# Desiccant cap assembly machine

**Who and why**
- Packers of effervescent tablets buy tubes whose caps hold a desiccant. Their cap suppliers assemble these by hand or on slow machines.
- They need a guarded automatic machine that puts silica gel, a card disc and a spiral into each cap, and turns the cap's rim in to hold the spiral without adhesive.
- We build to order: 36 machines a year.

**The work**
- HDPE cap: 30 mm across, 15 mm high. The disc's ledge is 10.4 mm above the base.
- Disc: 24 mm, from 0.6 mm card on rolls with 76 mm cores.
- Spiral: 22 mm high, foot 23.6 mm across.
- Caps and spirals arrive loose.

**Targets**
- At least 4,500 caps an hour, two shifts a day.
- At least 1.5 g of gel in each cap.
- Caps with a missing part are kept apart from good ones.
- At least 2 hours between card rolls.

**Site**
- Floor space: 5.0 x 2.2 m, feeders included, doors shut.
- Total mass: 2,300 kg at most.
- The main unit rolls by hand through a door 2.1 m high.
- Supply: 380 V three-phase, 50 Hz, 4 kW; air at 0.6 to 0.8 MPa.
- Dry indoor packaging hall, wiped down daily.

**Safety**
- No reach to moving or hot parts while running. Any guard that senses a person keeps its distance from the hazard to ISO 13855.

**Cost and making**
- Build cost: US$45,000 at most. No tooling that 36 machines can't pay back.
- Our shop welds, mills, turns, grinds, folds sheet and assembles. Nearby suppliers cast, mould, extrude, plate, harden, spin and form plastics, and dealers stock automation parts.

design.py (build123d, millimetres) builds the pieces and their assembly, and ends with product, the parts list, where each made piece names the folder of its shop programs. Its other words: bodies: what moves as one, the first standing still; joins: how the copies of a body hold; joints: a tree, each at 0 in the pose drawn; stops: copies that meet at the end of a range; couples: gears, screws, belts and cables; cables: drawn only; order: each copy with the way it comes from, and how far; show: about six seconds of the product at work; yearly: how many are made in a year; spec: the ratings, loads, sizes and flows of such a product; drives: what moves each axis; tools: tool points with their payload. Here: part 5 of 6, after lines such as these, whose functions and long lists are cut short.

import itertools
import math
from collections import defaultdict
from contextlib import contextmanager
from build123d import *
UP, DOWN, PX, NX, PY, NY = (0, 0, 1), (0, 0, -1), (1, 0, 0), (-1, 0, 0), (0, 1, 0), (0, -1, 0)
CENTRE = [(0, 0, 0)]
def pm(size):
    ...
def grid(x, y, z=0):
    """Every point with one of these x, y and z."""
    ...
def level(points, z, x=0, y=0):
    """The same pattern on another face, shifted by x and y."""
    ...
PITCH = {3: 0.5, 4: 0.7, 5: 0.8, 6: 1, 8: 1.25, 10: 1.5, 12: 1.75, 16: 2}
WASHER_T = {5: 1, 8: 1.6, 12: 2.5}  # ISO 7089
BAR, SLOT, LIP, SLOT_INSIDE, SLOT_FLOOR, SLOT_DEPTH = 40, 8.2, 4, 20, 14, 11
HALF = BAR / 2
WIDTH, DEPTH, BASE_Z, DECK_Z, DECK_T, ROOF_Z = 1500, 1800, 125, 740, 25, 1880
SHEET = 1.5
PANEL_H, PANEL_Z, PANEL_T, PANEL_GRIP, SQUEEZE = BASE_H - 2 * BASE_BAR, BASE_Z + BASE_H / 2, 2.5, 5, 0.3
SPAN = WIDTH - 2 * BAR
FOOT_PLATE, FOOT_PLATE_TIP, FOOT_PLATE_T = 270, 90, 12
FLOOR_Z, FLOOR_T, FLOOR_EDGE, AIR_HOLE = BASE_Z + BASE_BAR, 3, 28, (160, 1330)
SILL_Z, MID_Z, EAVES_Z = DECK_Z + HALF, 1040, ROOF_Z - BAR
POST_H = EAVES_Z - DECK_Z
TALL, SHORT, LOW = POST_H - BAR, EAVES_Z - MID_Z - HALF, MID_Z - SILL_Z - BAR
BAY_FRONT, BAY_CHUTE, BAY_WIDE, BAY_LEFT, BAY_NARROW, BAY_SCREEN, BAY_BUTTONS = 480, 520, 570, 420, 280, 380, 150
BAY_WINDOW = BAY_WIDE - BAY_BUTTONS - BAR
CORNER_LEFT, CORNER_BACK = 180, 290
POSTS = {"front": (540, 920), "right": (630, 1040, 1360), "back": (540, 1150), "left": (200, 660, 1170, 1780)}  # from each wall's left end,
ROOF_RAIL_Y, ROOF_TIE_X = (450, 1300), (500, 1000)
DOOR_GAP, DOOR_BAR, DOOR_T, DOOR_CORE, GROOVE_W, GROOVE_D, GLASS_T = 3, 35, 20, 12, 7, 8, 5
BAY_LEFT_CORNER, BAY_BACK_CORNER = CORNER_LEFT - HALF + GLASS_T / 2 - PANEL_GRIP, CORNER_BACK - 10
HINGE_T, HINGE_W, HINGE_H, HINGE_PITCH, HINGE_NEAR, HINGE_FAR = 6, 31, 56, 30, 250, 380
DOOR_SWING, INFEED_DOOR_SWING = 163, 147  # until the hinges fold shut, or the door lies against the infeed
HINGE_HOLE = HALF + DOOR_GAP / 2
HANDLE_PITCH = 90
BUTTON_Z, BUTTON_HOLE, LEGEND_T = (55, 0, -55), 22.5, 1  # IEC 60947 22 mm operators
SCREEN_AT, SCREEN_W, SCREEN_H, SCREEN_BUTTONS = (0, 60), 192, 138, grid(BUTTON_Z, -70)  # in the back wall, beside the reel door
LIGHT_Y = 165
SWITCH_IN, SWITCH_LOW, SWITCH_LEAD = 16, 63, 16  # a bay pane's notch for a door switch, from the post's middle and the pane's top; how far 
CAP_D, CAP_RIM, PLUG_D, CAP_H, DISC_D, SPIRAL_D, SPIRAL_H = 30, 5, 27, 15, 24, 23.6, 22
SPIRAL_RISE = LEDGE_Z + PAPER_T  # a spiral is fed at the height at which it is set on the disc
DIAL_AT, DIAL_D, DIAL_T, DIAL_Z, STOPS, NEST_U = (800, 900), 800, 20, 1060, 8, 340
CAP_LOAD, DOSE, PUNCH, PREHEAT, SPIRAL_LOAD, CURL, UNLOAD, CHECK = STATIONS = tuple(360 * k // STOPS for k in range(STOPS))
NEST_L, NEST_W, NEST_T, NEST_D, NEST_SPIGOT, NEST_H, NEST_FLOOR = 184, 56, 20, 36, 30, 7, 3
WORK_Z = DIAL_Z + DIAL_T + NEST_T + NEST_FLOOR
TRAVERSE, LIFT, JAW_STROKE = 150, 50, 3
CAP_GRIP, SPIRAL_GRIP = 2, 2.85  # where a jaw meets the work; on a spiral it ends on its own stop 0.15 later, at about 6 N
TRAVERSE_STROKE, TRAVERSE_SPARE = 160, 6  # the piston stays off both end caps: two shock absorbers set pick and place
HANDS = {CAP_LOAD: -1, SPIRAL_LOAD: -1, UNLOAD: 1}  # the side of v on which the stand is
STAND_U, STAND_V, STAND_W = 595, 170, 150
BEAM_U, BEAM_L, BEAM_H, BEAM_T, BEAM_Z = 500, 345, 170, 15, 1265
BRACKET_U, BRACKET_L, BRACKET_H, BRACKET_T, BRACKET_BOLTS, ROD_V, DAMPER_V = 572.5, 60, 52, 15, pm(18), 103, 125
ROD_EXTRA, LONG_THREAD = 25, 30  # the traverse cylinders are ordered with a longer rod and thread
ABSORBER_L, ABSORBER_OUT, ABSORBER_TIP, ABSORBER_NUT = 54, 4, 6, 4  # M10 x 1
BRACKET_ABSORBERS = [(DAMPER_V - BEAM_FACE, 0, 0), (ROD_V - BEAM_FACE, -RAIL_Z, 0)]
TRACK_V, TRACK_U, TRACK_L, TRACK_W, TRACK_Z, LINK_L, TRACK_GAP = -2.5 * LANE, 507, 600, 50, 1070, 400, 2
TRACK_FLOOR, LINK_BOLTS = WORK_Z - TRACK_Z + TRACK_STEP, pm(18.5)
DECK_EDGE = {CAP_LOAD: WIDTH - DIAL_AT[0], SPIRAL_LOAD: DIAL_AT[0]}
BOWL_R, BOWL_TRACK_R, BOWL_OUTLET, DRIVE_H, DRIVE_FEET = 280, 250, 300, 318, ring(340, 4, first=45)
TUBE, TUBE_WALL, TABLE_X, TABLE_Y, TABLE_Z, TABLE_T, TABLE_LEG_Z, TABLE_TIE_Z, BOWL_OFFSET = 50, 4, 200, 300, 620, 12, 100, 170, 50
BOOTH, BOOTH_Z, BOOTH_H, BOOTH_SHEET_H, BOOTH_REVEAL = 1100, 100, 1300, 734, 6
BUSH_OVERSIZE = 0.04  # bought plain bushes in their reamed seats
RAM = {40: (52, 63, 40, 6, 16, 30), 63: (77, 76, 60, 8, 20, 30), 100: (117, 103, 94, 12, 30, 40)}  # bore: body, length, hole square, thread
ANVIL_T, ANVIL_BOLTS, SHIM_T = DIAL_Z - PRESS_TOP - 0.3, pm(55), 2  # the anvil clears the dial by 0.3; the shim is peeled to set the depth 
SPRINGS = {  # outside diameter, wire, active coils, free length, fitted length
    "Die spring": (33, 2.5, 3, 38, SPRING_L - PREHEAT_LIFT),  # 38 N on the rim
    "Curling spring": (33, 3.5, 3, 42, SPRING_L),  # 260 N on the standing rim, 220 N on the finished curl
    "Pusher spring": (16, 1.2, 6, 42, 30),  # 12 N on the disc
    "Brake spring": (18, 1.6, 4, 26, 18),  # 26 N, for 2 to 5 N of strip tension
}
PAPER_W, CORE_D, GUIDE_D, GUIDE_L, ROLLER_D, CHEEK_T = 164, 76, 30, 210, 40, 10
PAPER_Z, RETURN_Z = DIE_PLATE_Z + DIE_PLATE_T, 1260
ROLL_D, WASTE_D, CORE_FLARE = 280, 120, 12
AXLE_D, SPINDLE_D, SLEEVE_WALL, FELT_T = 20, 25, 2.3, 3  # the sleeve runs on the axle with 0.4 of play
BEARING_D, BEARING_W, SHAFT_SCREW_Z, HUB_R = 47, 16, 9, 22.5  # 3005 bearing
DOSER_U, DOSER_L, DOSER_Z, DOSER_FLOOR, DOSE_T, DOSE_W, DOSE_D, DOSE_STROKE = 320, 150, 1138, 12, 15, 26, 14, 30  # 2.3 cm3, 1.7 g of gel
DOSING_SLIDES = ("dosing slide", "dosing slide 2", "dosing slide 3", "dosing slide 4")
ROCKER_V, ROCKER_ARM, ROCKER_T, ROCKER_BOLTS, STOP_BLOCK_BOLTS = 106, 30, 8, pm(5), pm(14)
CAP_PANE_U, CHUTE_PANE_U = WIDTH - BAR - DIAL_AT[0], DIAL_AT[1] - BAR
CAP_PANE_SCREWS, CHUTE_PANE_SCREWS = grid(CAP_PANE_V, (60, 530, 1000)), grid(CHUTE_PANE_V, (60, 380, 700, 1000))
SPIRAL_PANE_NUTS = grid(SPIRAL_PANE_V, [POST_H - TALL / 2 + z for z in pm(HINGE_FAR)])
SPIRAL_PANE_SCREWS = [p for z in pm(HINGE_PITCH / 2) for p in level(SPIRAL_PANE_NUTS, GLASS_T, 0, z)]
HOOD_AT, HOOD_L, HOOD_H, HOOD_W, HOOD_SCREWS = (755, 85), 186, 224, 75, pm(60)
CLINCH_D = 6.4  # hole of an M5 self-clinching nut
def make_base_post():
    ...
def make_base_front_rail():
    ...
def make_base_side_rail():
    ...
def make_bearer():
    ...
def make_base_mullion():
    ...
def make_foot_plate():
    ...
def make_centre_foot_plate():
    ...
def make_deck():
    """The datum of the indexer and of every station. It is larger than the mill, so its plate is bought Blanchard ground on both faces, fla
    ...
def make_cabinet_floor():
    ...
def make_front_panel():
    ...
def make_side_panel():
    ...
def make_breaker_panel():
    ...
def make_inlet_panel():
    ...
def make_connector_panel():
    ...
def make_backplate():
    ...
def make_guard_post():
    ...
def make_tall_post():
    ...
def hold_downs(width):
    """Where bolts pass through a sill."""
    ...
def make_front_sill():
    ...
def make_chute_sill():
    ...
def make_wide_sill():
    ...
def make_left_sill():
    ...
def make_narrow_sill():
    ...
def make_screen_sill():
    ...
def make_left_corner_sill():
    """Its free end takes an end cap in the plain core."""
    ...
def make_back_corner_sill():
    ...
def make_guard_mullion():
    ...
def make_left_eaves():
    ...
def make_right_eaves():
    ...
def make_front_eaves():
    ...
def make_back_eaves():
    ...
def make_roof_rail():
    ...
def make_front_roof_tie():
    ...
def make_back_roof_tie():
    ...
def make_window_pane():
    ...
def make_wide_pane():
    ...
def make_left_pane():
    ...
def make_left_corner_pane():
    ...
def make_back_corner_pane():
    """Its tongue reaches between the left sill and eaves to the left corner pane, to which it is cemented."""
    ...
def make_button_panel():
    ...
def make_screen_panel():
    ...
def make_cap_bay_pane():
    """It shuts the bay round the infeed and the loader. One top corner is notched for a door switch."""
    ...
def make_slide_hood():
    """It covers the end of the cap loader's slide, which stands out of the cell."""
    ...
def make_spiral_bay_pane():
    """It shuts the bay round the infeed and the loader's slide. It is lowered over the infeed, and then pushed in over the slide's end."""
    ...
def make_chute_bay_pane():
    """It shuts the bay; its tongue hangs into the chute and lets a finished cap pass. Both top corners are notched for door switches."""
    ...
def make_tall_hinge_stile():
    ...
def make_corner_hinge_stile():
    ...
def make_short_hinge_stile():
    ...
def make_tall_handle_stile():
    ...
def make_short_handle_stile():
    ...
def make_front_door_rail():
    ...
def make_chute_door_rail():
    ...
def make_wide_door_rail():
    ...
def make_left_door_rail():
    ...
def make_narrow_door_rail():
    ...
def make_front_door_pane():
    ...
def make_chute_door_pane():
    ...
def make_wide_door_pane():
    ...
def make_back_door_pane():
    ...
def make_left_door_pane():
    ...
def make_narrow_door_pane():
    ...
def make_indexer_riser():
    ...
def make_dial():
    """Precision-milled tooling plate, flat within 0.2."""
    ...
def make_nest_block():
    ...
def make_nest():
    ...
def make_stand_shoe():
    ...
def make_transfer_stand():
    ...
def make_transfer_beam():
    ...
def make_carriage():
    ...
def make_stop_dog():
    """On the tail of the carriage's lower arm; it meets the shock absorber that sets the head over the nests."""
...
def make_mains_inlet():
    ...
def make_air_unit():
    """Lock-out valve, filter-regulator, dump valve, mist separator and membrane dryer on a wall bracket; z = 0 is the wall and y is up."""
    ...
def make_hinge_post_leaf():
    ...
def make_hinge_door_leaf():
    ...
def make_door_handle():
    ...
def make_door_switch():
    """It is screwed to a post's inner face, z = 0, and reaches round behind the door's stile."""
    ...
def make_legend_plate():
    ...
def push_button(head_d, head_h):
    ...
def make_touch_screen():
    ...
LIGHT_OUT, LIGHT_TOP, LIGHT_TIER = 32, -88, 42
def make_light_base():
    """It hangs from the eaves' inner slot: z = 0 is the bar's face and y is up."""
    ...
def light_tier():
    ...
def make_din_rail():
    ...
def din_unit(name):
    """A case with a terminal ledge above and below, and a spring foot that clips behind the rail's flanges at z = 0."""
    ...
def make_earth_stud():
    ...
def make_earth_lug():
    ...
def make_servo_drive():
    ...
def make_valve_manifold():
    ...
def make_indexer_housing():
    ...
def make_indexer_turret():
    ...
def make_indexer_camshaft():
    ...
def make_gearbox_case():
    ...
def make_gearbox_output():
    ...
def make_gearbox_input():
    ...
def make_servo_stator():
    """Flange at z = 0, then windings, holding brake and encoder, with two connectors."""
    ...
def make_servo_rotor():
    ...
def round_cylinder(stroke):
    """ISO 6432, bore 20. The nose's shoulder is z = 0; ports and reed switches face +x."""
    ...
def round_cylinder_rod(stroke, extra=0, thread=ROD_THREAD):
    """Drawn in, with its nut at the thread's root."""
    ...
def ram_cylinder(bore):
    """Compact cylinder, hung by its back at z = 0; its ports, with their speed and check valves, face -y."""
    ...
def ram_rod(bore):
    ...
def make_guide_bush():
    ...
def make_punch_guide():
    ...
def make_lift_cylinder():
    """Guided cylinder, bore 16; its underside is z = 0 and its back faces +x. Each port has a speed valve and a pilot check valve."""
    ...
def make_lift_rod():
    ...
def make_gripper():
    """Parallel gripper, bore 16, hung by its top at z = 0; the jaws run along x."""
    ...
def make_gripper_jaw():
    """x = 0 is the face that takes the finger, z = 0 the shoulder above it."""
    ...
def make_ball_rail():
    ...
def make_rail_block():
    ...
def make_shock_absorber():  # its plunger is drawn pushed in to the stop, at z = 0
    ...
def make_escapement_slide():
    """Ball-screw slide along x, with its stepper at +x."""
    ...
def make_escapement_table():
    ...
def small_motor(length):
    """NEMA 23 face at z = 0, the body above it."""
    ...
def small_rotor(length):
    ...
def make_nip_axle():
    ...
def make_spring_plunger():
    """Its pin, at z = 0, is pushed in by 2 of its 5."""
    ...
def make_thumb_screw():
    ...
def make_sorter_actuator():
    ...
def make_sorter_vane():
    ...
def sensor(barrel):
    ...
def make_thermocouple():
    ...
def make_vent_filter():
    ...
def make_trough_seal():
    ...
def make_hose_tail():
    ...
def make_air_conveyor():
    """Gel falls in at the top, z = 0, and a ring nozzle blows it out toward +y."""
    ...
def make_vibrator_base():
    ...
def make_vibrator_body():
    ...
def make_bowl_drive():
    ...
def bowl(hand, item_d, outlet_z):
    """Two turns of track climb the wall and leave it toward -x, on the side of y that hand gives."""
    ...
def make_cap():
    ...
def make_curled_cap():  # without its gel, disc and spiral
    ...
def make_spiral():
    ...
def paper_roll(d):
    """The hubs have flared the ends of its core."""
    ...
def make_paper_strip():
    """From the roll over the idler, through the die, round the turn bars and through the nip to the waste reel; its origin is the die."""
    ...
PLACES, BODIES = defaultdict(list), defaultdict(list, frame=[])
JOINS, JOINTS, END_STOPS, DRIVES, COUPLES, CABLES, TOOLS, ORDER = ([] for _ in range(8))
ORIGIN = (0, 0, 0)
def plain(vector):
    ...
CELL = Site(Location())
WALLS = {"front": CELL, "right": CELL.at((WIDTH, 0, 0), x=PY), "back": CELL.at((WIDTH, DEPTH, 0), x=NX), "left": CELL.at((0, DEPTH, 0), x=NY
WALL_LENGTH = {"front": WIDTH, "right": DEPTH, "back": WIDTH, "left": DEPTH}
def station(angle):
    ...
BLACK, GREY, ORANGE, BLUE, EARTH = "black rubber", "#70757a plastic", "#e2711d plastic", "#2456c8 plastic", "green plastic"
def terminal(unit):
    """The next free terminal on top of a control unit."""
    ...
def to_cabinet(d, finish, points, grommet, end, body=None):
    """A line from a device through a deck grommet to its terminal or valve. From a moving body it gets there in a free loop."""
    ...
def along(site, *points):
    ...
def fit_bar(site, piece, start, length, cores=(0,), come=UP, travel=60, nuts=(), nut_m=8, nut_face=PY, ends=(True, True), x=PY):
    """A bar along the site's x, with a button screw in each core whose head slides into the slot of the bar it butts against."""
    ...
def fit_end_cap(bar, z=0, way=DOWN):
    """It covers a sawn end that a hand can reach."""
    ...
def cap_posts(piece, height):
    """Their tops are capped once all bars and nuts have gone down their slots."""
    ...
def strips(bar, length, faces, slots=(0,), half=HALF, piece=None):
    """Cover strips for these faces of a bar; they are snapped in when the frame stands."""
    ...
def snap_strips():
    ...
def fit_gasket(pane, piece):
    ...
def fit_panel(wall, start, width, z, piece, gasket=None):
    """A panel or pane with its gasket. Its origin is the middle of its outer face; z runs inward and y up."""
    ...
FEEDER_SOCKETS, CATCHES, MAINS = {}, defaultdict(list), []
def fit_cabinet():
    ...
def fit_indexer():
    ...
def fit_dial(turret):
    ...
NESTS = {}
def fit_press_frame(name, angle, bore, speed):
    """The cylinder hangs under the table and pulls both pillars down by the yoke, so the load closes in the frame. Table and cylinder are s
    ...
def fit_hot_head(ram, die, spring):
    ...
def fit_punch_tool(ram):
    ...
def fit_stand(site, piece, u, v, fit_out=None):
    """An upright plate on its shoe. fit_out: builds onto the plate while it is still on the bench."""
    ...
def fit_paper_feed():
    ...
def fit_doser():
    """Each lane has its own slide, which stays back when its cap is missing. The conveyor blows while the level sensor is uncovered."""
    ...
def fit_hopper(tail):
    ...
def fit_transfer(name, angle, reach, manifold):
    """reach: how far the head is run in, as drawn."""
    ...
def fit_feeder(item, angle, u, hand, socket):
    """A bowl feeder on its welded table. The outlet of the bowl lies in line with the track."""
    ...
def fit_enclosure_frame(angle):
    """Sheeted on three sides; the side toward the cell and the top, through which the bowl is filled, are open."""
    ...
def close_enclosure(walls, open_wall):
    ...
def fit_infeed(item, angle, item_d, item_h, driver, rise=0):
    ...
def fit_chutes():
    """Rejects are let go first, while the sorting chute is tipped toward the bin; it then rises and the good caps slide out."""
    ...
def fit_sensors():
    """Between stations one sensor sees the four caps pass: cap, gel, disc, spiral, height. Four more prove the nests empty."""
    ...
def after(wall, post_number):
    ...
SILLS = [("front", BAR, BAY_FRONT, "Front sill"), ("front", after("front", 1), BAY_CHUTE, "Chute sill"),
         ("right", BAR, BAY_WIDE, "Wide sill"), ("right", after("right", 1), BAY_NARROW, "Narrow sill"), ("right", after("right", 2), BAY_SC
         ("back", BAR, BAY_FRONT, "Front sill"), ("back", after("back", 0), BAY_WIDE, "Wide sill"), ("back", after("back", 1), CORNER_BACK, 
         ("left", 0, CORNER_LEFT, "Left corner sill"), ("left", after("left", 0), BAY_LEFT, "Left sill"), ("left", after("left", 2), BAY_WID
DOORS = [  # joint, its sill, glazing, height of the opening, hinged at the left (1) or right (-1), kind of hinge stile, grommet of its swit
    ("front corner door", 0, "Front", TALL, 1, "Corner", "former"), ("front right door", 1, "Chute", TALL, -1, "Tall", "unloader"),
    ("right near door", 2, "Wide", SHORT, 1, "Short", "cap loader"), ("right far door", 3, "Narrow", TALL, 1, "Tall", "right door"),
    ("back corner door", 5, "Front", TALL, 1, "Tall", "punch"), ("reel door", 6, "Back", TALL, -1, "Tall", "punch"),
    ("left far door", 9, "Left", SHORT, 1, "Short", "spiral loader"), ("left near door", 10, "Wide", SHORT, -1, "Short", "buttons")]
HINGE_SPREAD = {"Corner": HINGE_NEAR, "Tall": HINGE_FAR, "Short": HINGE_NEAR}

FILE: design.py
def door_places(name, sill_number, opening, side, kind):
    """The hinges' frames, and the switch's on the inner face of the other post."""
    wall, start, width, _ = SILLS[sill_number]
    site, middle = WALLS[wall], start + width / 2
    hinges = [site.at((middle - side * (width - DOOR_GAP) / 2, -HINGE_T, EAVES_Z - opening / 2 + z), (0, 0, side), (side, 0, 0)) for z in pm(HINGE_SPREAD[kind])]
    return hinges, site.at((middle + side * (width / 2 + HALF), BAR, EAVES_Z - (95 if name == "back corner door" else 35)), PY, (-side, 0, 0))


def fit_door_switch(switch, grommet):
    catch = switch.fit("Door switch", travel=25)
    catch.screws(5, 25, grid(0, pm(HINGE_PITCH / 2), 16))
    lead = along(catch, (40, 0, 16), (40, 0, 36))
    to_cabinet(4, GREY, [*lead, (*catch.point((0, 0, SWITCH_LEAD))[:2], lead[1][2] - 200), (*catch.point((0, 0, SWITCH_LEAD))[:2], DECK_Z + 60)], grommet, terminal("Safety relay-1"))
    return catch


def fit_door(catch, name, sill_number, glass, opening, side, kind):
    wall, start, width, sill_piece = SILLS[sill_number]
    hinges, switch = door_places(name, sill_number, opening, side, kind)
    # the hinges are upright, so a door stays where it is left; shut, its magnet holds it on the switch
    hinges[0].joint(name, "hinge", DOWN, [0, INFEED_DOOR_SWING if name == "right far door" else DOOR_SWING])
    door = WALLS[wall].at((start + width / 2, DOOR_T / 2, EAVES_Z - opening / 2)).on(name)
    x, z = width / 2 - DOOR_GAP, opening / 2 - DOOR_GAP
    with door.bench("door", NY):
        fit_gasket(door.fit(f"{glass} door pane", (0, GLASS_T / 2, 0), NY), f"{glass} door gasket")
        for s in pm(1):
            door.fit(sill_piece.replace("sill", "door rail"), (DOOR_BAR - x, 0, s * z), PX, (0, 0, -s), (0, 0, s))
        for s, piece in ((side, f"{kind} hinge stile"), (-side, ("Tall" if opening == TALL else "Short") + " handle stile")):
            upright = door.fit(piece, (-s * x, 0, -s * z), (0, 0, s), (s, 0, 0), (-s, 0, 0))
            upright.screws(6, 50, grid(0, 0, (DOOR_CORE, 2 * z - DOOR_CORE)), NX, "Countersunk screw")
        upright.fit("Door handle", (HALF, -DOOR_T / 2, z), NY, UP, NY).screws(5, 16, grid(pm(HANDLE_PITCH / 2), 0, 6))
        magnet = switch.on(name).fit("Door magnet", (BAR, 0, DOOR_T - BAR), join=(upright, "glue"))
        for hinge in hinges:
            hinge.put([hinge.lay("Hinge post leaf"), hinge.on(name).lay("Hinge door leaf")], NY)
            hinge.on(name).screws(5, 16, grid(HINGE_HOLE, 0, pm(HINGE_PITCH / 2)), NY, "Button screw")
    for hinge in hinges:
        hinge.screws(5, 16, grid(-HINGE_HOLE, 0, pm(HINGE_PITCH / 2)), NY, "Button screw")
    END_STOPS.append({"joint": name, "at": 0, "between": [magnet.name, catch.name]})


def fit_buttons(panel, t, places, grommet):
    for piece, place in zip(("Start button", "Stop button", "Reset button"), places):
        legend = panel.fit("Legend plate", place, come=DOWN)
        button = legend.fit(piece, (0, 0, -LEGEND_T), come=DOWN)
        legend.fit("Button nut", (0, 0, t))
        to_cabinet(5, GREY, along(button, (0, 0, 45), (0, 0, 57)), grommet, terminal("PLC-1" if piece == "Start button" else "Safety relay-1"))


def fit_infill():
    left, right, low_z, tall_z = WALLS["left"], WALLS["right"], (SILL_Z + MID_Z) / 2, EAVES_Z - TALL / 2
    start = after("left", 2)
    strips(left.fit("Guard mullion", (start + BAY_BUTTONS + HALF, HALF, DECK_Z + BAR)), round(LOW), [NY])
    with CELL.bench("button panel", travel=POST_H):
        fit_buttons(fit_panel(left, start, BAY_BUTTONS, low_z, "Button panel"), PANEL_T, grid(0, BUTTON_Z), "buttons")
    with CELL.bench("screen panel", travel=POST_H):
        fit_panel(right, after("right", 2), BAY_SCREEN, tall_z, "Screen panel")
    for wall, s, width, piece in ((left, start + BAY_BUTTONS + BAR, BAY_WINDOW, "Window pane"), (left, after("left", 0), BAY_LEFT, "Left pane"), (right, BAR, BAY_WIDE, "Wide pane")):
        with CELL.bench("pane", travel=POST_H):
            fit_panel(wall, s, width, low_z, piece)
    with CELL.bench("glazed corner", travel=POST_H):
        corner = fit_panel(WALLS["back"], after("back", 1), BAY_BACK_CORNER, tall_z, "Back corner pane")
        fit_panel(left, CORNER_LEFT - BAY_LEFT_CORNER, BAY_LEFT_CORNER, tall_z, "Left corner pane").join(corner, "glue")
    for _, sill_number, _, opening, *_ in DOORS:
        if opening == SHORT:
            wall, s, width, piece = SILLS[sill_number]
            strips(fit_bar(WALLS[wall], piece, (s, HALF, MID_Z), width, travel=POST_H), width, (NX, PX))
    left.screws(8, 45, [(start + BAY_BUTTONS + HALF, HALF, MID_Z + HALF - SLOT_DEPTH)])
    return corner


def fit_screen(pane):
    screen = pane.fit("Touch screen", (*SCREEN_AT, 0), come=DOWN, join=(pane, "snap"))
    to_cabinet(6, GREY, along(screen, (0, -40, 30), (0, -40, 60)), "screen", terminal("PLC-1"))
    fit_buttons(pane, GLASS_T, SCREEN_BUTTONS, "screen")


def fit_roof():
    z = EAVES_Z + HALF
    with CELL.bench("roof"):
        eaves = WALLS["left"].fit("Left eaves", (0, HALF, z), PX, PY)
        strips(eaves, DEPTH, [NX])
        light = CELL.at((BAR, LIGHT_Y, z), PX)
        light.fit("Double slot nut M5", come=NX, travel=LIGHT_Y + BAR)
        for y in ROOF_RAIL_Y:
            strips(fit_bar(CELL, "Roof rail", (BAR, y, z), SPAN, come=PY, travel=DEPTH), SPAN, (NY, PX if y < DEPTH / 2 else NX))
        for wall in ("front", "back"):
            strips(fit_bar(WALLS[wall], f"{wall.capitalize()} eaves", (BAR, HALF, z), SPAN, come=NY), SPAN, [NX])
        for x in ROOF_TIE_X:
            across = CELL.at((x, 0, z), x=PY)
            for piece, start, end in (("Front roof tie", BAR, ROOF_RAIL_Y[0] - HALF), ("Back roof tie", ROOF_RAIL_Y[1] + HALF, DEPTH - BAR)):
                strips(fit_bar(across, piece, (start, 0, 0), end - start, come=NY, travel=WIDTH), round(end - start), (NX, PX))
        strips(fit_bar(WALLS["right"], "Right eaves", (BAR, HALF, z), DEPTH - 2 * BAR, come=PX, travel=DEPTH), DEPTH - 2 * BAR, [NX])
        for end, way in ((0, DOWN), (DEPTH, UP)):
            fit_end_cap(eaves, end, way)
    snap_strips()
    cap_posts("Tall post", POST_H + BAR)
    CELL.screws(8, 45, [WALLS[wall].point((s, HALF, ROOF_Z - SLOT_DEPTH)) for wall in WALLS for s in POSTS[wall]])
    tiers = [light.lay(piece, (0, LIGHT_TOP - k * LIGHT_TIER, LIGHT_OUT), NY) for k, piece in enumerate(("Red light", "Green light", "Amber light"))]
    light.put([light.lay("Light base"), *tiers])
    light.screws(5, 16, grid(pm(HINGE_PITCH / 2), 0, 6), kind="Button screw")
    corner = BAR + 6 - LIGHT_Y
    to_cabinet(5, GREY, along(light, (-25, -30, 4), (corner, -30, 4), (corner, 50 - POST_H, 4)), "light", terminal("PLC-1"))


def fit_sill(wall, start, width, piece, first=True):
    """Where two sills meet on one post, only the first is screwed to it, while a key can still pass through the post."""
    ends = (first and piece != "Left corner sill", piece != "Back corner sill")
    bar = fit_bar(WALLS[wall], piece, (start, HALF, SILL_Z), width, ends=ends)
    strips(bar, width, [NX])
    WALLS[wall].screws(8, 40, grid([start + s for s in hold_downs(width)], HALF, DECK_Z + BAR - SLOT_DEPTH), kind="Button screw")
    if piece == "Left corner sill":
        fit_end_cap(bar)


BAY_PANES = {  # the face of its posts, with x along v and y up; which way that faces; its screws
    "Cap bay pane": (station(CAP_LOAD).at((CAP_PANE_U, 0, DECK_Z), PX), DOWN, CAP_PANE_SCREWS),
    "Chute bay pane": (station(UNLOAD).at((CHUTE_PANE_U, 0, DECK_Z), PX), DOWN, CHUTE_PANE_SCREWS),
    "Spiral bay pane": (station(SPIRAL_LOAD).at((DECK_EDGE[SPIRAL_LOAD], 0, DECK_Z), PX), UP, SPIRAL_PANE_SCREWS)}


def fit_bay_guards():
    """A fixed pane shuts each bay round what passes through it."""
    for piece, (face, out, screws) in BAY_PANES.items():
        pane = face.lay(piece, (0, 0, min(0, out[2] * GLASS_T)))
        ORDER.append({"put": [pane.name], "path": [face.way(move) for move in ([(0, 0, 55), (0, POST_H, 0)] if out == UP else [(0, POST_H, 0)])]})
        face.fit_all("Washer M5", level(screws, out[2] * GLASS_T), out, come=out, travel=20)
        face.screws(5, 16, level(screws, out[2] * (GLASS_T + WASHER_T[5])), out, "Button screw")
    hood = station(CAP_LOAD).fit("Slide hood", (HOOD_AT[0], -HOOD_AT[1], BEAM_Z + BEAM_H / 2 + SHEET - HOOD_H / 2), NY, come=PY, travel=100)
    hood.screws(5, 10, grid(HOOD_SCREWS, HOOD_H / 2, HOOD_W - BEAM_T / 2), PY, "Button screw")


def fit_guard_walls():
    second = {(wall, start - HALF): (wall, start, *rest) for wall, start, *rest in SILLS if any(w == wall and a + width + BAR == start for w, a, width, _ in SILLS)}
    for sill_sizes in SILLS:
        if sill_sizes not in second.values():
            fit_sill(*sill_sizes)
    snap_strips()
    hinged = {(SILLS[n][0], SILLS[n][1] - HALF if side > 0 else sum(SILLS[n][1:3]) + HALF): f"{kind} hinge strip" for _, n, _, _, side, kind, _ in DOORS}
    hinged.update({("left", s): "Tall hinge strip" for s in POSTS["left"][1:3]})  # under the spiral bay's pane
    for before, name in zip(("left", "front", "right", "back"), WALLS):
        wall = WALLS[name]
        if name != "left":
            corner = wall.fit("Guard post" if name == "front" else "Tall post", (HALF, HALF, DECK_Z))
            strips(corner, POST_H, [NY], piece=hinged.get((name, HALF)))
            strips(corner, POST_H, [NX], piece=hinged.get((before, WALL_LENGTH[before] - HALF)))
        for number, s in enumerate(POSTS[name][:3]):
            upright = wall.fit("Guard post", (s, HALF, DECK_Z))
            if (name, s) in second:
                fit_sill(*second[name, s], first=False)
            strips(upright, POST_H, [NY], piece=hinged.get((name, s)))
            strips(upright, POST_H, [face for face in (NX, PX) if not any(w == name and a < s + face[0] * BAR < a + width for w, a, width, _ in SILLS)])
            if name == "left" or number == 2:
                strips(upright, POST_H - 2 * BAR, [PY])
    back_pane = fit_infill()
    nuts, switches = defaultdict(list), []
    for name, sill_number, _, opening, side, kind, grommet in DOORS:
        hinges, switch = door_places(name, sill_number, opening, side, kind)
        switches.append((switch, grommet))
        for seat in (*(hinge.at((-HINGE_HOLE, HINGE_T, 0), NY, UP) for hinge in hinges), switch.at(x=PY)):
            nuts[seat.point()[2]].append(seat.lay("Double slot nut M5"))
    for seat, out, places in BAY_PANES.values():
        piece, places = ("Double slot nut M5", SPIRAL_PANE_NUTS) if places is SPIRAL_PANE_SCREWS else ("Slot nut M5", places)
        for place in places:
            nuts[seat.point(place)[2]].append(seat.lay(piece, place, out, PY))
    for z in sorted(nuts):
        CELL.put(nuts[z], travel=ROOF_Z + BAR - z)
    snap_strips()
    fit_screen(back_pane)
    fit_bay_guards()
    return [fit_door_switch(*switch) for switch in switches]

def fit_machine():
    fit_cabinet()
    turret = fit_indexer()
    punch_ram, warm_ram, curl_ram = fit_press_frame("punch", PUNCH, 100, 150), fit_press_frame("preheater", PREHEAT, 40, 150), fit_press_frame("former", CURL, 63, 100)
    fit_dial(turret)
    CELL.put([nest.lay("Cap" if angle < CURL else "Curled cap", (0, 0, NEST_FLOOR), join=(nest, "rests")) for angle in STATIONS[1:-1] for nest in NESTS[angle]], travel=20)
    fit_punch_tool(punch_ram)
    fit_hot_head(warm_ram, "Preheat die", "Die spring")
    fit_hot_head(curl_ram, "Curling die", "Curling spring")
    fit_paper_feed()
    hose_tail = fit_doser()
    for angle, hand in HANDS.items():
        fit_stand(station(angle), "Transfer stand", STAND_U, hand * STAND_V)
    track_end = TRACK_U + TRACK_L + TRACK_GAP
    fit_feeder("Cap", CAP_LOAD, track_end + BOWL_OUTLET, -1, FEEDER_SOCKETS["right"])
    fit_feeder("Spiral", SPIRAL_LOAD, track_end + LINK_L + TRACK_GAP + BOWL_OUTLET, 1, FEEDER_SOCKETS["left"])
    enclosures = [fit_enclosure_frame(angle) for angle in (CAP_LOAD, SPIRAL_LOAD)]
    station(SPIRAL_LOAD).fit("Link track", (LINK_U, TRACK_V, TRACK_Z)).screws(5, 65, grid(LINK_BOLT, LINK_BOLTS, track_height(SPIRAL_H, 0)))
    fit_infeed("Cap", CAP_LOAD, CAP_D, CAP_H, "Stepper driver-1")
    fit_infeed("Spiral", SPIRAL_LOAD, SPIRAL_D, SPIRAL_H, "Stepper driver-2", SPIRAL_RISE)
    fit_transfer("cap loader", CAP_LOAD, 0, 1)
    fit_transfer("spiral loader", SPIRAL_LOAD, 0, 0)
    fit_transfer("unloader", UNLOAD, TRAVERSE, 0)
    fit_chutes()
    fit_sensors()
    catches = fit_guard_walls()
    fit_hopper(hose_tail)
    fit_roof()
    for catch, door in zip(catches, DOORS):
        fit_door(catch, *door[:-1])
    for enclosure in enclosures:
        close_enclosure(*enclosure)
    cap_posts("Enclosure post", BOOTH_H)
    ORDER.append({"put": [station(PUNCH).lay("Paper strip", (NEST_U, 0, PAPER_Z), NY).name], "in_place": "threaded"})


fit_machine()


def copies(piece, solid):
    return [place * solid for place in PLACES[piece]]


# ---------------------------------------------------------------- the product

def made(material, finish, *names, **more):
    return {name: {"folder": name.lower().replace(" ", "_").replace("-", "_"), "material": material, "finish": finish, **more} for name in names}


def bought(what, finish, grams, threads=(), **more):
    return {"bought": what, "finish": finish, "grams": grams, **({"threads": threads} if threads else {}), **more}


def female(points, m, depth, way=DOWN, pitch=None):
    return [{"male": False, "d": m, "pitch": pitch or PITCH[m], "from": plain(p), "to": plain(Vector(p) + Vector(way) * depth)} for p in points]


def male(point, m, length, way=DOWN, pitch=None):
    return [dict(thread, male=True) for thread in female([point], m, length, way, pitch)]


def ram_threads(bore):
    square, m = RAM[bore][2:4]
    return female(grid(pm(square / 2), pm(square / 2)), m, 20)


def heads(axis, caps, spirals, unloader):
    return {f"cap loader {axis}": caps, f"spiral loader {axis}": spirals, f"unloader {axis}": unloader}


def jaws(shut):
    return {joint["name"]: shut * (SPIRAL_GRIP if "spiral" in joint["name"] else CAP_GRIP) for joint in JOINTS if " jaw " in joint["name"]}


def rams(down):
    return {"punch": RAM[100][5] * down, "preheater": RAM[40][5] * down, "former": RAM[63][5] * down, **{name: DOSE_STROKE * down for name in DOSING_SLIDES}}


def escapements(travel):
    return {"cap escapement": travel, "spiral escapement": travel}


SCREW_STANDARD = {"Cap screw": "ISO4762", "Button screw": "ISO7380", "Countersunk screw": "ISO10642", "Set screw": "ISO4026"}
STRIP = "slot cover strip 8 mm, cut to length"
PANEL_CHANNEL = "panel channel for slot 8, cut to length"
INDEXER = "globoidal cam indexing gearbox, 110 mm centres, 8 stops, 270 degree cam, with dwell switch"
GEARBOX = "planetary gearbox size 90, 20:1, with clamp hubs"
SERVO = "AC servo motor 230 V 750 W, 2.4 N m, with holding brake and 17-bit encoder"
GRIPPER = "pneumatic finger cylinder (parallel gripper), bore 16, stroke 6, spring closed"
SLIDE = "ball screw slide actuator, stroke 180, lead 20, with NEMA 17 stepper 24 V 2 A and home switch"
VANE = "pneumatic rotary vane actuator size 30, 90 degrees, with speed valves and cross-drilled shaft"
TRAVERSE_CYLINDER = "pneumatic cylinder ISO 6432 20 x 160, rod extended by 25, thread 30 long, with speed valves and two reed switches"
DOSING_CYLINDER = "pneumatic cylinder ISO 6432 20 x 30, cushioned, with speed valves and two reed switches"
LIFT_CYLINDER = "guided pneumatic cylinder 16 x 50 with speed valves, pilot check valves and reed switches"
RAM_CYLINDER = {bore: f"compact pneumatic cylinder {bore} x {RAM[bore][5]}, cushioned, with speed valves, pilot check valves and reed switches" for bore in RAM}
NIP_ROLLER = "polyurethane idler roller 40 x 200 with ball bearings and plain axle 12 x 240"
SPINDLE_BEARING = "double-row angular contact ball bearing 3005 2RS, 25 x 47 x 16"
BREAKERS = "breaker box with 4-pole main switch and residual-current breaker 400 V 16 A, and three 10 A breakers"
CASTER = "heavy-duty swivel caster 75 x 46 mm, cast nylon, 600 kg"
LIGHT = "signal light 30 mm, three LED tiers, 24 V"
BUTTON_THREAD = male(ORIGIN, 22, 14, UP, 1)

if __name__ == "__main__":
    assembly = Compound(children=[
        *copies("Base post", make_base_post()),  # Base post
        *copies("Base front rail", make_base_front_rail()),  # Base front rail
        *copies("Base side rail", make_base_side_rail()),  # Base side rail
        *copies("Bearer", make_bearer()),  # Bearer
        *copies("Base mullion", make_base_mullion()),  # Base mullion
        *copies("Guard post", make_guard_post()),  # Guard post
        *copies("Tall post", make_tall_post()),  # Tall post
        *copies("Front sill", make_front_sill()),  # Front sill
        *copies("Chute sill", make_chute_sill()),  # Chute sill
        *copies("Wide sill", make_wide_sill()),  # Wide sill
        *copies("Left sill", make_left_sill()),  # Left sill
        *copies("Narrow sill", make_narrow_sill()),  # Narrow sill
        *copies("Screen sill", make_screen_sill()),  # Screen sill
        *copies("Left corner sill", make_left_corner_sill()),  # Left corner sill
        *copies("Back corner sill", make_back_corner_sill()),  # Back corner sill
        *copies("Guard mullion", make_guard_mullion()),  # Guard mullion
        *copies("Left eaves", make_left_eaves()),  # Left eaves
        *copies("Right eaves", make_right_eaves()),  # Right eaves
        *copies("Front eaves", make_front_eaves()),  # Front eaves
        *copies("Back eaves", make_back_eaves()),  # Back eaves
        *copies("Roof rail", make_roof_rail()),  # Roof rail
        *copies("Front roof tie", make_front_roof_tie()),  # Front roof tie
        *copies("Back roof tie", make_back_roof_tie()),  # Back roof tie
        *copies("Tall hinge stile", make_tall_hinge_stile()),  # Tall hinge stile
        *copies("Corner hinge stile", make_corner_hinge_stile()),  # Corner hinge stile
        *copies("Short hinge stile", make_short_hinge_stile()),  # Short hinge stile
        *copies("Tall handle stile", make_tall_handle_stile()),  # Tall handle stile
        *copies("Short handle stile", make_short_handle_stile()),  # Short handle stile
        *copies("Front door rail", make_front_door_rail()),  # Front door rail
        *copies("Chute door rail", make_chute_door_rail()),  # Chute door rail
        *copies("Wide door rail", make_wide_door_rail()),  # Wide door rail
        *copies("Left door rail", make_left_door_rail()),  # Left door rail
        *copies("Narrow door rail", make_narrow_door_rail()),  # Narrow door rail
        *copies("Enclosure post", make_enclosure_post()),  # Enclosure post
        *copies("Enclosure rail", make_enclosure_rail()),  # Enclosure rail
        *copies("Hopper column", make_hopper_column()),  # Hopper column
        *copies("Breaker panel", make_breaker_panel()),  # Breaker panel
        *copies("Inlet panel", make_inlet_panel()),  # Inlet panel
        *copies("Connector panel", make_connector_panel()),  # Connector panel
        *copies("Button panel", make_button_panel()),  # Button panel
        *copies("Screen panel", make_screen_panel()),  # Screen panel
        *copies("Enclosure sheet", make_enclosure_sheet()),  # Enclosure sheet
        *copies("Track cover", make_track_cover()),  # Track cover
        *copies("Sorting chute", make_sorting_chute()),  # Sorting chute
        *copies("Discharge chute", make_discharge_chute()),  # Discharge chute
        *copies("Chute leg", make_chute_leg()),  # Chute leg
        *copies("Reject bin", make_reject_bin()),  # Reject bin
        *copies("Hopper bracket", make_hopper_bracket()),  # Hopper bracket
        *copies("Hopper", make_hopper()),  # Hopper
        *copies("Hopper lid", make_hopper_lid()),  # Hopper lid
        *copies("Nest", make_nest()),  # Nest
        *copies("Nozzle", make_nozzle()),  # Nozzle
        *copies("Preheat die", make_preheat_die()),  # Preheat die
        *copies("Curling die", make_curling_die()),  # Curling die
        *copies("Doser body", make_doser_body()),  # Doser body
        *copies("Doser cover", make_doser_cover()),  # Doser cover
        *copies("Doser leg", make_doser_leg()),  # Doser leg
        *copies("Sensor post", make_sensor_post()),  # Sensor post
        *copies("Guide bar", make_guide_bar()),  # Guide bar
        *copies("Feed roller", make_feed_roller()),  # Feed roller
        *copies("Unwind axle", make_unwind_axle()),  # Unwind axle
        *copies("Rewind shaft", make_rewind_shaft()),  # Rewind shaft
        *copies("Die spring", make_die_spring()),  # Die spring
        *copies("Front panel", make_front_panel()),  # Front panel
        *copies("Side panel", make_side_panel()),  # Side panel
        *copies("Cabinet floor", make_cabinet_floor()),  # Cabinet floor
        *copies("Backplate", make_backplate()),  # Backplate
        *copies("Window pane", make_window_pane()),  # Window pane
        *copies("Wide pane", make_wide_pane()),  # Wide pane
        *copies("Left pane", make_left_pane()),  # Left pane
        *copies("Left corner pane", make_left_corner_pane()),  # Left corner pane
        *copies("Back corner pane", make_back_corner_pane()),  # Back corner pane
        *copies("Front door pane", make_front_door_pane()),  # Front door pane
        *copies("Chute door pane", make_chute_door_pane()),  # Chute door pane
        *copies("Wide door pane", make_wide_door_pane()),  # Wide door pane
        *copies("Back door pane", make_back_door_pane()),  # Back door pane
        *copies("Left door pane", make_left_door_pane()),  # Left door pane
        *copies("Narrow door pane", make_narrow_door_pane()),  # Narrow door pane
        *copies("Foot plate", make_foot_plate()),  # Foot plate
        *copies("Centre foot plate", make_centre_foot_plate()),  # Centre foot plate
        *copies("Deck", make_deck()),  # Deck
        *copies("Indexer riser", make_indexer_riser()),  # Indexer riser
        *copies("Stand shoe", make_stand_shoe()),  # Stand shoe
        *copies("Infeed base", make_infeed_base()),  # Infeed base
        *copies("Hopper foot", make_hopper_foot()),  # Hopper foot
        *copies("Press base", make_press_base()),  # Press base
        *copies("Press table", make_press_table()),  # Press table
        *copies("Press column", make_press_column()),  # Press column
        *copies("Yoke", make_yoke()),  # Yoke
        *copies("Crosshead", make_crosshead()),  # Crosshead
        *copies("Die riser", make_die_riser()),  # Die riser
        *copies("Table leg", make_table_leg()),  # Table leg
        *copies("Short table rail", make_short_table_rail()),  # Short table rail
        *copies("Long table rail", make_long_table_rail()),  # Long table rail
        *copies("Table top", make_table_top()),  # Table top
        *copies("Table pad", make_table_pad()),  # Table pad
        *copies("Die plate", make_die_plate()),  # Die plate
        *copies("Stripper", make_stripper()),  # Stripper
        *copies("Punch retainer", make_punch_retainer()),  # Punch retainer
        *copies("Anvil", make_anvil()),  # Anvil
        *copies("Die bush", make_die_bush()),  # Die bush
        *copies("Long punch", make_long_punch()),  # Long punch
        *copies("Short punch", make_short_punch()),  # Short punch
        *copies("Pillar", make_pillar()),  # Pillar
        *copies("Dial", make_dial()),  # Dial
        *copies("Nest block", make_nest_block()),  # Nest block
        *copies("Transfer stand", make_transfer_stand()),  # Transfer stand
        *copies("Transfer beam", make_transfer_beam()),  # Transfer beam
        *copies("Carriage", make_carriage()),  # Carriage
        *copies("Head plate", make_head_plate()),  # Head plate
        *copies("Cylinder bracket", make_cylinder_bracket()),  # Cylinder bracket
        *copies("Gripper bar", make_gripper_bar()),  # Gripper bar
        *copies("Cap finger", make_cap_finger()),  # Cap finger
        *copies("Spiral finger", make_spiral_finger()),  # Spiral finger
        *copies("Gusset", make_gusset()),  # Gusset
        *copies("Shelf leg", make_shelf_leg()),  # Shelf leg
        *copies("Vibrator shelf", make_vibrator_shelf()),  # Vibrator shelf
        *copies("Slide pedestal", make_slide_pedestal()),  # Slide pedestal
        *copies("Cap track", make_cap_track()),  # Cap track
        *copies("Spiral track", make_spiral_track()),  # Spiral track
        *copies("Link track", make_link_track()),  # Link track
        *copies("Cap shuttle", make_cap_shuttle()),  # Cap shuttle
        *copies("Spiral shuttle", make_spiral_shuttle()),  # Spiral shuttle
        *copies("Reel stand", make_reel_stand()),  # Reel stand
        *copies("Feed cheek", make_feed_cheek()),  # Feed cheek
        *copies("Turn cheek", make_turn_cheek()),  # Turn cheek
        *copies("Doser end plate", make_doser_end_plate()),  # Doser end plate
        *copies("Trough", make_trough()),  # Trough
        *copies("Trough lid", make_trough_lid()),  # Trough lid
        *copies("Sorter bar", make_sorter_bar()),  # Sorter bar
        *copies("Sorter bracket", make_sorter_bracket()),  # Sorter bracket
        *copies("Sensor arm", make_sensor_arm()),  # Sensor arm
        *copies("Sensor bridge", make_sensor_bridge()),  # Sensor bridge
        *copies("Heater block", make_heater_block()),  # Heater block
        *copies("Unwind sleeve", make_unwind_sleeve()),  # Unwind sleeve
        *copies("Insulator", make_insulator()),  # Insulator
        *copies("Dosing bar", make_dosing_bar()),  # Dosing bar
        *copies("Reel hub", make_reel_hub()),  # Reel hub
        *copies("Cap bay pane", make_cap_bay_pane()),  # Cap bay pane
        *copies("Spiral bay pane", make_spiral_bay_pane()),  # Spiral bay pane
        *copies("Chute bay pane", make_chute_bay_pane()),  # Chute bay pane
        *copies("Slide hood", make_slide_hood()),  # Slide hood
        *copies("Stop dog", make_stop_dog()),  # Stop dog
        *copies("Pocket sensor plate", make_pocket_sensor_plate()),  # Pocket sensor plate
        *copies("Curling spring", make_curling_spring()),  # Curling spring
        *copies("Hold-down pin", make_hold_down_pin()),  # Hold-down pin
        *copies("Disc pusher", make_disc_pusher()),  # Disc pusher
        *copies("Pusher spring", make_pusher_spring()),  # Pusher spring
        *copies("Brake spring", make_brake_spring()),  # Brake spring
        *copies("Sorter rocker", make_sorter_rocker()),  # Sorter rocker
        *copies("Stop block", make_stop_block()),  # Stop block
        *copies("Sorter leg", make_sorter_leg()),  # Sorter leg
        *copies("Stud M10x40", make_stud()),  # Stud M10x40
        *copies("Nut M16", nut(16, 24, 14.8)),  # Nut M16
        *copies("Nut M8", nut(8, 13, 6.8)),  # Nut M8
        *copies("Dowel 6x20", dowel(6, 20)),  # Dowel 6x20
        *copies("Dowel 6x30", dowel(6, 30)),  # Dowel 6x30
        *copies("Dowel 8x50", dowel(8, 50)),  # Dowel 8x50
        *copies("Dowel 4x20", dowel(4, 20)),  # Dowel 4x20
        *copies("Dowel 8x40", dowel(8, 40)),  # Dowel 8x40
        *copies("Dowel 8x60", dowel(8, 60)),  # Dowel 8x60
        *copies("Dowel 10x40", dowel(10, 40)),  # Dowel 10x40
        *copies("Washer M5", sleeve(5.3, 10, WASHER_T[5])),  # Washer M5
        *copies("Washer M8", sleeve(8.4, 16, WASHER_T[8])),  # Washer M8
        *copies("Washer M12", sleeve(13, 24, WASHER_T[12])),  # Washer M12
        *copies("Wide washer M8", sleeve(8.4, 24, 2)),  # Wide washer M8
        *copies("Thumb screw", make_thumb_screw()),  # Thumb screw
        *copies("Door magnet", sleeve(0, 12, 3)),  # Door magnet
        *copies("Bearing inner ring", sleeve(12, 15.84, 6)),  # Bearing inner ring
        *copies("Bearing outer ring", sleeve(16.2, 24, 6)),  # Bearing outer ring
        *copies("Slot nut M8", slot_nut(8, top=-0.5)),  # Slot nut M8
        *copies("Clinch nut M5", revolved((2.5, -3.5), (4.5, -3.5), (4.5, 0), (CLINCH_D / 2, 0), (CLINCH_D / 2, 2.5), (2.5, 2.5))),  # Clinch nut M5
        *copies("Slot nut M5", slot_nut(5)),  # Slot nut M5
        *copies("Double slot nut M5", slot_nut(5, pm(HINGE_PITCH / 2))),  # Double slot nut M5
        *copies("Corner hinge strip", hinge_strip(TALL, HINGE_NEAR)),  # Corner hinge strip
        *copies("Tall hinge strip", hinge_strip(TALL, HINGE_FAR)),  # Tall hinge strip
        *copies("Short hinge strip", hinge_strip(SHORT, HINGE_NEAR)),  # Short hinge strip
        *copies("End cap", make_end_cap()),  # End cap
        *copies("Front door gasket", gasket(BAY_FRONT, TALL)),  # Front door gasket
        *copies("Chute door gasket", gasket(BAY_CHUTE, TALL)),  # Chute door gasket
        *copies("Wide door gasket", gasket(BAY_WIDE, SHORT)),  # Wide door gasket
        *copies("Back door gasket", gasket(BAY_WIDE, TALL)),  # Back door gasket
        *copies("Left door gasket", gasket(BAY_LEFT, SHORT)),  # Left door gasket
        *copies("Narrow door gasket", gasket(BAY_NARROW, TALL)),  # Narrow door gasket
        *copies("Button gasket", slot_gasket(BAY_BUTTONS, LOW, PANEL_T)),  # Button gasket
        *copies("Screen gasket", slot_gasket(BAY_SCREEN, TALL, PANEL_T)),  # Screen gasket
        *copies("Window gasket", slot_gasket(BAY_WINDOW, LOW, GLASS_T)),  # Window gasket
        *copies("Wide gasket", slot_gasket(BAY_WIDE, LOW, GLASS_T)),  # Wide gasket
        *copies("Left gasket", slot_gasket(BAY_LEFT, LOW, GLASS_T)),  # Left gasket
        *copies("Left corner gasket", slot_gasket(BAY_LEFT_CORNER, TALL, GLASS_T, 1)),  # Left corner gasket
        *copies("Back corner gasket", slot_gasket(BAY_BACK_CORNER, TALL, GLASS_T, -1)),  # Back corner gasket
        *copies("Grommet", snap_grommet(DECK_T)),  # Grommet
        *copies("Floor grommet", snap_grommet(FLOOR_T)),  # Floor grommet
        *copies("Foot pad", make_foot_pad()),  # Foot pad
        *copies("Foot stem", make_foot_stem()),  # Foot stem
        *copies("Caster fork", make_caster_fork()),  # Caster fork
        *copies("Caster wheel", make_caster_wheel()),  # Caster wheel
        *copies("Leveller body", make_leveller_body()),  # Leveller body
        *copies("Leveller pad", make_leveller_pad()),  # Leveller pad
        *copies("Recessed pull", make_pull()),  # Recessed pull
        *copies("Magnet catch", make_magnet_catch()),  # Magnet catch
        *copies("Panel latch", make_panel_latch()),  # Panel latch
        *copies("Latch cam", make_latch_cam()),  # Latch cam
        *copies("Breaker box", make_breaker_box()),  # Breaker box
        *copies("Breaker lid", make_breaker_lid()),  # Breaker lid
        *copies("Mains socket", make_socket()),  # Mains socket
        *copies("Multipole connector", make_connector()),  # Multipole connector
        *copies("Connector hood", make_connector_hood()),  # Connector hood
        *copies("Filter fan", make_fan()),  # Filter fan
        *copies("Mains inlet", make_mains_inlet()),  # Mains inlet
        *copies("Air service unit", make_air_unit()),  # Air service unit
        *copies("Hinge post leaf", make_hinge_post_leaf()),  # Hinge post leaf
        *copies("Hinge door leaf", make_hinge_door_leaf()),  # Hinge door leaf
        *copies("Door handle", make_door_handle()),  # Door handle
        *copies("Door switch", make_door_switch()),  # Door switch
        *copies("Start button", push_button(28, 14)),  # Start button
        *copies("Reset button", push_button(28, 14)),  # Reset button
        *copies("Stop button", push_button(40, 30)),  # Stop button
        *copies("Button nut", nut(22, 28, 6)),  # Button nut
        *copies("Legend plate", make_legend_plate()),  # Legend plate
        *copies("Touch screen", make_touch_screen()),  # Touch screen
        *copies("Light base", make_light_base()),  # Light base
        *copies("Red light", light_tier()),  # Red light
        *copies("Green light", light_tier()),  # Green light
        *copies("Amber light", light_tier()),  # Amber light
        *copies("Earth stud", make_earth_stud()),  # Earth stud
        *copies("Earth lug", make_earth_lug()),  # Earth lug
        *copies("DIN rail", make_din_rail()),  # DIN rail
        *copies("Servo drive", make_servo_drive()),  # Servo drive
        *copies("Valve manifold", make_valve_manifold()),  # Valve manifold
        *copies("Indexer housing", make_indexer_housing()),  # Indexer housing
        *copies("Indexer turret", make_indexer_turret()),  # Indexer turret
        *copies("Indexer camshaft", make_indexer_camshaft()),  # Indexer camshaft
        *copies("Turret bearing cup", revolved((52.05, 0), (62.5, 0), (62.5, 25), (57.05, 25))),  # Turret bearing cup
        *copies("Turret bearing cone", revolved((40, 0), (52, 0), (57, 25), (40, 25))),  # Turret bearing cone
        *copies("Turret seal", sleeve(80, 125, 12)),  # Turret seal
        *copies("Cam bearing cup", revolved((24.05, 0), (31, 0), (31, 20), (28.05, 20))),  # Cam bearing cup
        *copies("Cam bearing cone", revolved((15, 0), (24, 0), (28, 20), (15, 20))),  # Cam bearing cone
        *copies("Cam seal", sleeve(30, 62, 8)),  # Cam seal
        *copies("Gearbox case", make_gearbox_case()),  # Gearbox case
        *copies("Gearbox output", make_gearbox_output()),  # Gearbox output
        *copies("Gearbox input", make_gearbox_input()),  # Gearbox input
        *copies("Servo stator", make_servo_stator()),  # Servo stator
        *copies("Servo rotor", make_servo_rotor()),  # Servo rotor
        *copies("Punch cylinder", ram_cylinder(100)),  # Punch cylinder
        *copies("Preheater cylinder", ram_cylinder(40)),  # Preheater cylinder
        *copies("Former cylinder", ram_cylinder(63)),  # Former cylinder
        *copies("Punch rod", ram_rod(100)),  # Punch rod
        *copies("Preheater rod", ram_rod(40)),  # Preheater rod
        *copies("Former rod", ram_rod(63)),  # Former rod
        *copies("Ram shim", sleeve(10.2, 30, SHIM_T)),  # Ram shim
        *copies("Guide bush", make_guide_bush()),  # Guide bush
        *copies("Punch guide", make_punch_guide()),  # Punch guide
        *copies("Cartridge heater", sleeve(0, 10, 80)),  # Cartridge heater
        *copies("Thermocouple", make_thermocouple()),  # Thermocouple
        *copies("Traverse cylinder", round_cylinder(TRAVERSE_STROKE)),  # Traverse cylinder
        *copies("Dosing cylinder", round_cylinder(DOSE_STROKE)),  # Dosing cylinder
        *copies("Traverse rod", round_cylinder_rod(TRAVERSE_STROKE, ROD_EXTRA, LONG_THREAD)),  # Traverse rod
        *copies("Dosing rod", round_cylinder_rod(DOSE_STROKE)),  # Dosing rod
        *copies("Lift cylinder", make_lift_cylinder()),  # Lift cylinder
        *copies("Lift rod", make_lift_rod()),  # Lift rod
        *copies("Gripper", make_gripper()),  # Gripper
        *copies("Gripper jaw", make_gripper_jaw()),  # Gripper jaw
        *copies("Ball rail", make_ball_rail()),  # Ball rail
        *copies("Rail block", make_rail_block()),  # Rail block
        *copies("Shock absorber", make_shock_absorber()),  # Shock absorber
        *copies("Absorber nut", nut(10, 13, ABSORBER_NUT)),  # Absorber nut
        *copies("Escapement slide", make_escapement_slide()),  # Escapement slide
        *copies("Escapement table", make_escapement_table()),  # Escapement table
        *copies("Feed motor", small_motor(80)),  # Feed motor
        *copies("Feed rotor", small_rotor(80)),  # Feed rotor
        *copies("Rewind motor", small_motor(56)),  # Rewind motor
        *copies("Rewind rotor", small_rotor(56)),  # Rewind rotor
        *copies("Spindle bearing inner ring", sleeve(SPINDLE_D, 35.9, BEARING_W, -BEARING_W)),  # Spindle bearing inner ring
        *copies("Spindle bearing outer ring", sleeve(36, BEARING_D, BEARING_W, -BEARING_W)),  # Spindle bearing outer ring
        *copies("Nip axle", make_nip_axle()),  # Nip axle
        *copies("Nip roller", sleeve(12.06, ROLLER_D, GUIDE_L - 10, 5)),  # Nip roller
        *copies("Spring plunger", make_spring_plunger()),  # Spring plunger
        *copies("Brake washer", sleeve(AXLE_D + 0.4, 45, FELT_T)),  # Brake washer
        *copies("Sorter actuator", make_sorter_actuator()),  # Sorter actuator
        *copies("Sorter vane", make_sorter_vane()),  # Sorter vane
        *copies("Sorter bush", revolved((5.03, -1), (9, -1), (9, 0), (6 + BUSH_OVERSIZE / 2, 0), (6 + BUSH_OVERSIZE / 2, 5), (5.03, 5))),  # Sorter bush
        *copies("Optical sensor", sensor(20)),  # Optical sensor
        *copies("Level sensor", sensor(35)),  # Level sensor
        *copies("Vent filter", make_vent_filter()),  # Vent filter
        *copies("Trough seal", make_trough_seal()),  # Trough seal
        *copies("Hose tail", make_hose_tail()),  # Hose tail
        *copies("Air conveyor", make_air_conveyor()),  # Air conveyor
        *copies("Vibrator base", make_vibrator_base()),  # Vibrator base
        *copies("Vibrator body", make_vibrator_body()),  # Vibrator body
        *copies("Cap bowl drive", make_bowl_drive()),  # Cap bowl drive
        *copies("Spiral bowl drive", make_bowl_drive()),  # Spiral bowl drive
        *copies("Cap bowl", bowl(-1, CAP_D, WORK_Z)),  # Cap bowl
        *copies("Spiral bowl", bowl(1, SPIRAL_D, WORK_Z + SPIRAL_RISE)),  # Spiral bowl
        *copies("Cap", make_cap()),  # Cap
        *copies("Spiral", make_spiral()),  # Spiral

        *copies("Curled cap", make_curled_cap()),  # Curled cap
        *copies("Paper roll", paper_roll(ROLL_D)),  # Paper roll
        *copies("Waste roll", paper_roll(WASTE_D)),  # Waste roll
        *copies("Paper strip", make_paper_strip()),  # Paper strip
        *copies("Terminal strip", din_unit("Terminal strip")),  # Terminal strip
        *copies("PLC", din_unit("PLC")),  # PLC
        *copies("Safety relay", din_unit("Safety relay")),  # Safety relay
        *copies("Stepper driver", din_unit("Stepper driver")),  # Stepper driver
        *copies("Rewind driver", din_unit("Rewind driver")),  # Rewind driver
        *copies("Heater relay", din_unit("Heater relay")),  # Heater relay
        *copies("Power supply", din_unit("Power supply")),  # Power supply
        *copies("Contactor", din_unit("Contactor")),  # Contactor
        *copies("Feeder controller", din_unit("Feeder controller")),  # Feeder controller
        *copies("Button screw M4x8", button_screw(4, 8)),  # Button screw M4x8
        *copies("Button screw M5x8", button_screw(5, 8)),  # Button screw M5x8
        *copies("Button screw M5x10", button_screw(5, 10)),  # Button screw M5x10
        *copies("Button screw M5x12", button_screw(5, 12)),  # Button screw M5x12
        *copies("Button screw M5x16", button_screw(5, 16)),  # Button screw M5x16
        *copies("Button screw M8x25", button_screw(8, 25)),  # Button screw M8x25
        *copies("Button screw M8x40", button_screw(8, 40)),  # Button screw M8x40
        *copies("Cap screw M3x10", cap_screw(3, 10)),  # Cap screw M3x10
        *copies("Cap screw M3x12", cap_screw(3, 12)),  # Cap screw M3x12
        *copies("Cap screw M3x16", cap_screw(3, 16)),  # Cap screw M3x16
        *copies("Cap screw M4x16", cap_screw(4, 16)),  # Cap screw M4x16
        *copies("Cap screw M4x20", cap_screw(4, 20)),  # Cap screw M4x20
        *copies("Cap screw M5x16", cap_screw(5, 16)),  # Cap screw M5x16
        *copies("Cap screw M5x20", cap_screw(5, 20)),  # Cap screw M5x20
        *copies("Cap screw M5x25", cap_screw(5, 25)),  # Cap screw M5x25
        *copies("Cap screw M5x30", cap_screw(5, 30)),  # Cap screw M5x30
        *copies("Cap screw M5x65", cap_screw(5, 65)),  # Cap screw M5x65
        *copies("Cap screw M6x12", cap_screw(6, 12)),  # Cap screw M6x12
        *copies("Cap screw M6x16", cap_screw(6, 16)),  # Cap screw M6x16
        *copies("Cap screw M6x20", cap_screw(6, 20)),  # Cap screw M6x20
        *copies("Cap screw M6x25", cap_screw(6, 25)),  # Cap screw M6x25
        *copies("Cap screw M6x30", cap_screw(6, 30)),  # Cap screw M6x30
        *copies("Cap screw M6x35", cap_screw(6, 35)),  # Cap screw M6x35
        *copies("Cap screw M6x40", cap_screw(6, 40)),  # Cap screw M6x40
        *copies("Cap screw M6x50", cap_screw(6, 50)),  # Cap screw M6x50
        *copies("Cap screw M6x70", cap_screw(6, 70)),  # Cap screw M6x70
        *copies("Cap screw M6x90", cap_screw(6, 90)),  # Cap screw M6x90
        *copies("Cap screw M8x12", cap_screw(8, 12)),  # Cap screw M8x12
        *copies("Cap screw M8x16", cap_screw(8, 16)),  # Cap screw M8x16
        *copies("Cap screw M8x25", cap_screw(8, 25)),  # Cap screw M8x25
        *copies("Cap screw M8x30", cap_screw(8, 30)),  # Cap screw M8x30
        *copies("Cap screw M8x35", cap_screw(8, 35)),  # Cap screw M8x35
        *copies("Cap screw M8x40", cap_screw(8, 40)),  # Cap screw M8x40
        *copies("Cap screw M8x45", cap_screw(8, 45)),  # Cap screw M8x45
        *copies("Cap screw M8x90", cap_screw(8, 90)),  # Cap screw M8x90
        *copies("Cap screw M10x25", cap_screw(10, 25)),  # Cap screw M10x25
        *copies("Cap screw M10x30", cap_screw(10, 30)),  # Cap screw M10x30
        *copies("Cap screw M10x35", cap_screw(10, 35)),  # Cap screw M10x35
        *copies("Cap screw M10x45", cap_screw(10, 45)),  # Cap screw M10x45
        *copies("Cap screw M10x110", cap_screw(10, 110)),  # Cap screw M10x110
        *copies("Cap screw M12x40", cap_screw(12, 40)),  # Cap screw M12x40
        *copies("Cap screw M12x160", cap_screw(12, 160)),  # Cap screw M12x160
        *copies("Countersunk screw M6x50", countersunk_screw(6, 50)),  # Countersunk screw M6x50
        *copies("Set screw M5x6", set_screw(5, 6)),  # Set screw M5x6
        *copies("Set screw M5x8", set_screw(5, 8)),  # Set screw M5x8
        *copies("Set screw M5x10", set_screw(5, 10)),  # Set screw M5x10
        *copies("Set screw M5x16", set_screw(5, 16)),  # Set screw M5x16
        *copies("Strip 180", slot_strip(180)),  # Strip 180
        *copies("Strip 240", slot_strip(240)),  # Strip 240
        *copies("Strip 280", slot_strip(280)),  # Strip 280
        *copies("Strip 290", slot_strip(290)),  # Strip 290
        *copies("Strip 380", slot_strip(380)),  # Strip 380
        *copies("Strip 390", slot_strip(390)),  # Strip 390
        *copies("Strip 420", slot_strip(420)),  # Strip 420
        *copies("Strip 430", slot_strip(430)),  # Strip 430
        *copies("Strip 440", slot_strip(440)),  # Strip 440
        *copies("Strip 480", slot_strip(480)),  # Strip 480
        *copies("Strip 520", slot_strip(520)),  # Strip 520
        *copies("Strip 560", slot_strip(560)),  # Strip 560
        *copies("Strip 570", slot_strip(570)),  # Strip 570
        *copies("Strip 590", slot_strip(590)),  # Strip 590
        *copies("Strip 1020", slot_strip(1020)),  # Strip 1020
        *copies("Strip 1100", slot_strip(1100)),  # Strip 1100
        *copies("Strip 1340", slot_strip(1340)),  # Strip 1340
        *copies("Strip 1420", slot_strip(1420)),  # Strip 1420
        *copies("Strip 1640", slot_strip(1640)),  # Strip 1640
        *copies("Strip 1720", slot_strip(1720)),  # Strip 1720
        *copies("Strip 1800", slot_strip(1800)),  # Strip 1800
    ])

product = {
    "name": "Desiccant cap assembly machine",
    "yearly": 36,
    "pieces": {
        **made("aluminium 6063-T6", "aluminium", "Base post", "Base front rail", "Base side rail", "Bearer", "Base mullion", "Guard post", "Tall post",
               "Front sill", "Chute sill", "Wide sill", "Left sill", "Narrow sill", "Screen sill", "Left corner sill", "Back corner sill", "Guard mullion",
               "Left eaves", "Right eaves", "Front eaves", "Back eaves", "Roof rail", "Front roof tie", "Back roof tie", "Tall hinge stile",
               "Corner hinge stile", "Short hinge stile", "Tall handle stile", "Short handle stile", "Front door rail", "Chute door rail", "Wide door rail",
               "Left door rail", "Narrow door rail", "Enclosure post", "Enclosure rail", "Hopper column"),
        **made("stainless steel 304", "stainless steel", "Slide hood", "Stop dog", "Sorter rocker", "Sorter leg", "Button panel", "Screen panel", "Enclosure sheet",
               "Track cover", "Sorting chute", "Discharge chute", "Chute leg", "Reject bin", "Hopper bracket"),
        **made("stainless steel 304", "stainless steel", "Hopper", "Hopper lid", "Nest", "Nozzle", "Preheat die", "Curling die", "Doser body", "Doser cover",
               "Doser leg", "Sensor post", "Guide bar", "Feed roller", "Unwind axle", "Rewind shaft", "Hold-down pin", "Disc pusher", *SPRINGS),
        **made("stainless steel 430", "stainless steel", "Front panel", "Side panel", "Breaker panel", "Inlet panel", "Connector panel"),
        **made("galvanised steel DX51D", "zinc steel", "Cabinet floor", "Backplate"),
        **made("acrylic", "clear", "Window pane", "Wide pane", "Left pane", "Left corner pane", "Back corner pane", "Front door pane", "Chute door pane",
               "Wide door pane", "Back door pane", "Left door pane", "Narrow door pane", *BAY_PANES),
        **made("mild steel S235", "nickel", "Foot plate", threads=female([(BAR, BAR, 0)], 16, FOOT_PLATE_T, UP)),
        **made("mild steel S235", "nickel", "Centre foot plate", threads=female(CENTRE, 16, FOOT_PLATE_T, UP)),
        **made("mild steel S235", "#c4c8c8 paint", "Deck"),
        **made("mild steel S235", "nickel", "Indexer riser", "Stand shoe", "Infeed base", "Hopper foot", "Press base", "Press table", "Press column", "Yoke",
               "Crosshead", "Die riser"),
        **made("mild steel S235", "#d8c9a0 paint", "Table leg", "Short table rail", "Long table rail", "Table top"),
        **made("mild steel S235", "#d8c9a0 paint", "Table pad", threads=female(CENTRE, 16, TABLE_T, UP)),
        **made("steel C45", "nickel", "Die plate", "Stripper", "Punch retainer"),
        **made("steel C45", "steel", "Anvil"),
        **made("tool steel O1", "steel", "Die bush", "Long punch", "Short punch"),
        **made("hardened shaft steel", "steel", "Pillar"),
        **made("aluminium 6061-T6", "aluminium", "Dial", "Nest block", "Transfer stand", "Transfer beam", "Carriage", "Head plate",
               "Gripper bar", "Cap finger", "Spiral finger", "Gusset", "Shelf leg", "Vibrator shelf", "Slide pedestal", "Cap track", "Spiral track",
               "Link track", "Cap shuttle", "Spiral shuttle", "Reel stand", "Feed cheek", "Turn cheek", "Doser end plate", "Trough", "Trough lid",
               "Reel hub", "Sorter bar", "Sorter bracket", "Sensor arm", "Sensor bridge", "Pocket sensor plate"),
        **made("aluminium 6061-T6", "aluminium", "Cylinder bracket", threads=female(BRACKET_ABSORBERS, 10, BRACKET_T, UP, 1)),
        **made("aluminium 6061-T6", "aluminium", "Stop block", threads=female(grid(pm(ROCKER_ARM), 0), 10, BRACKET_T, UP, 1)),
        **made("brass C360", "brass", "Heater block", "Unwind sleeve"),
        **made("GPO-3 laminate", "#8a5a2b plastic", "Insulator"),
        **made("acetal (POM)", "white plastic", "Dosing bar"),
        **{name: {"bought": name.replace(kind, standard)} for kind, standard in SCREW_STANDARD.items() for name in PLACES if name.startswith(kind)},
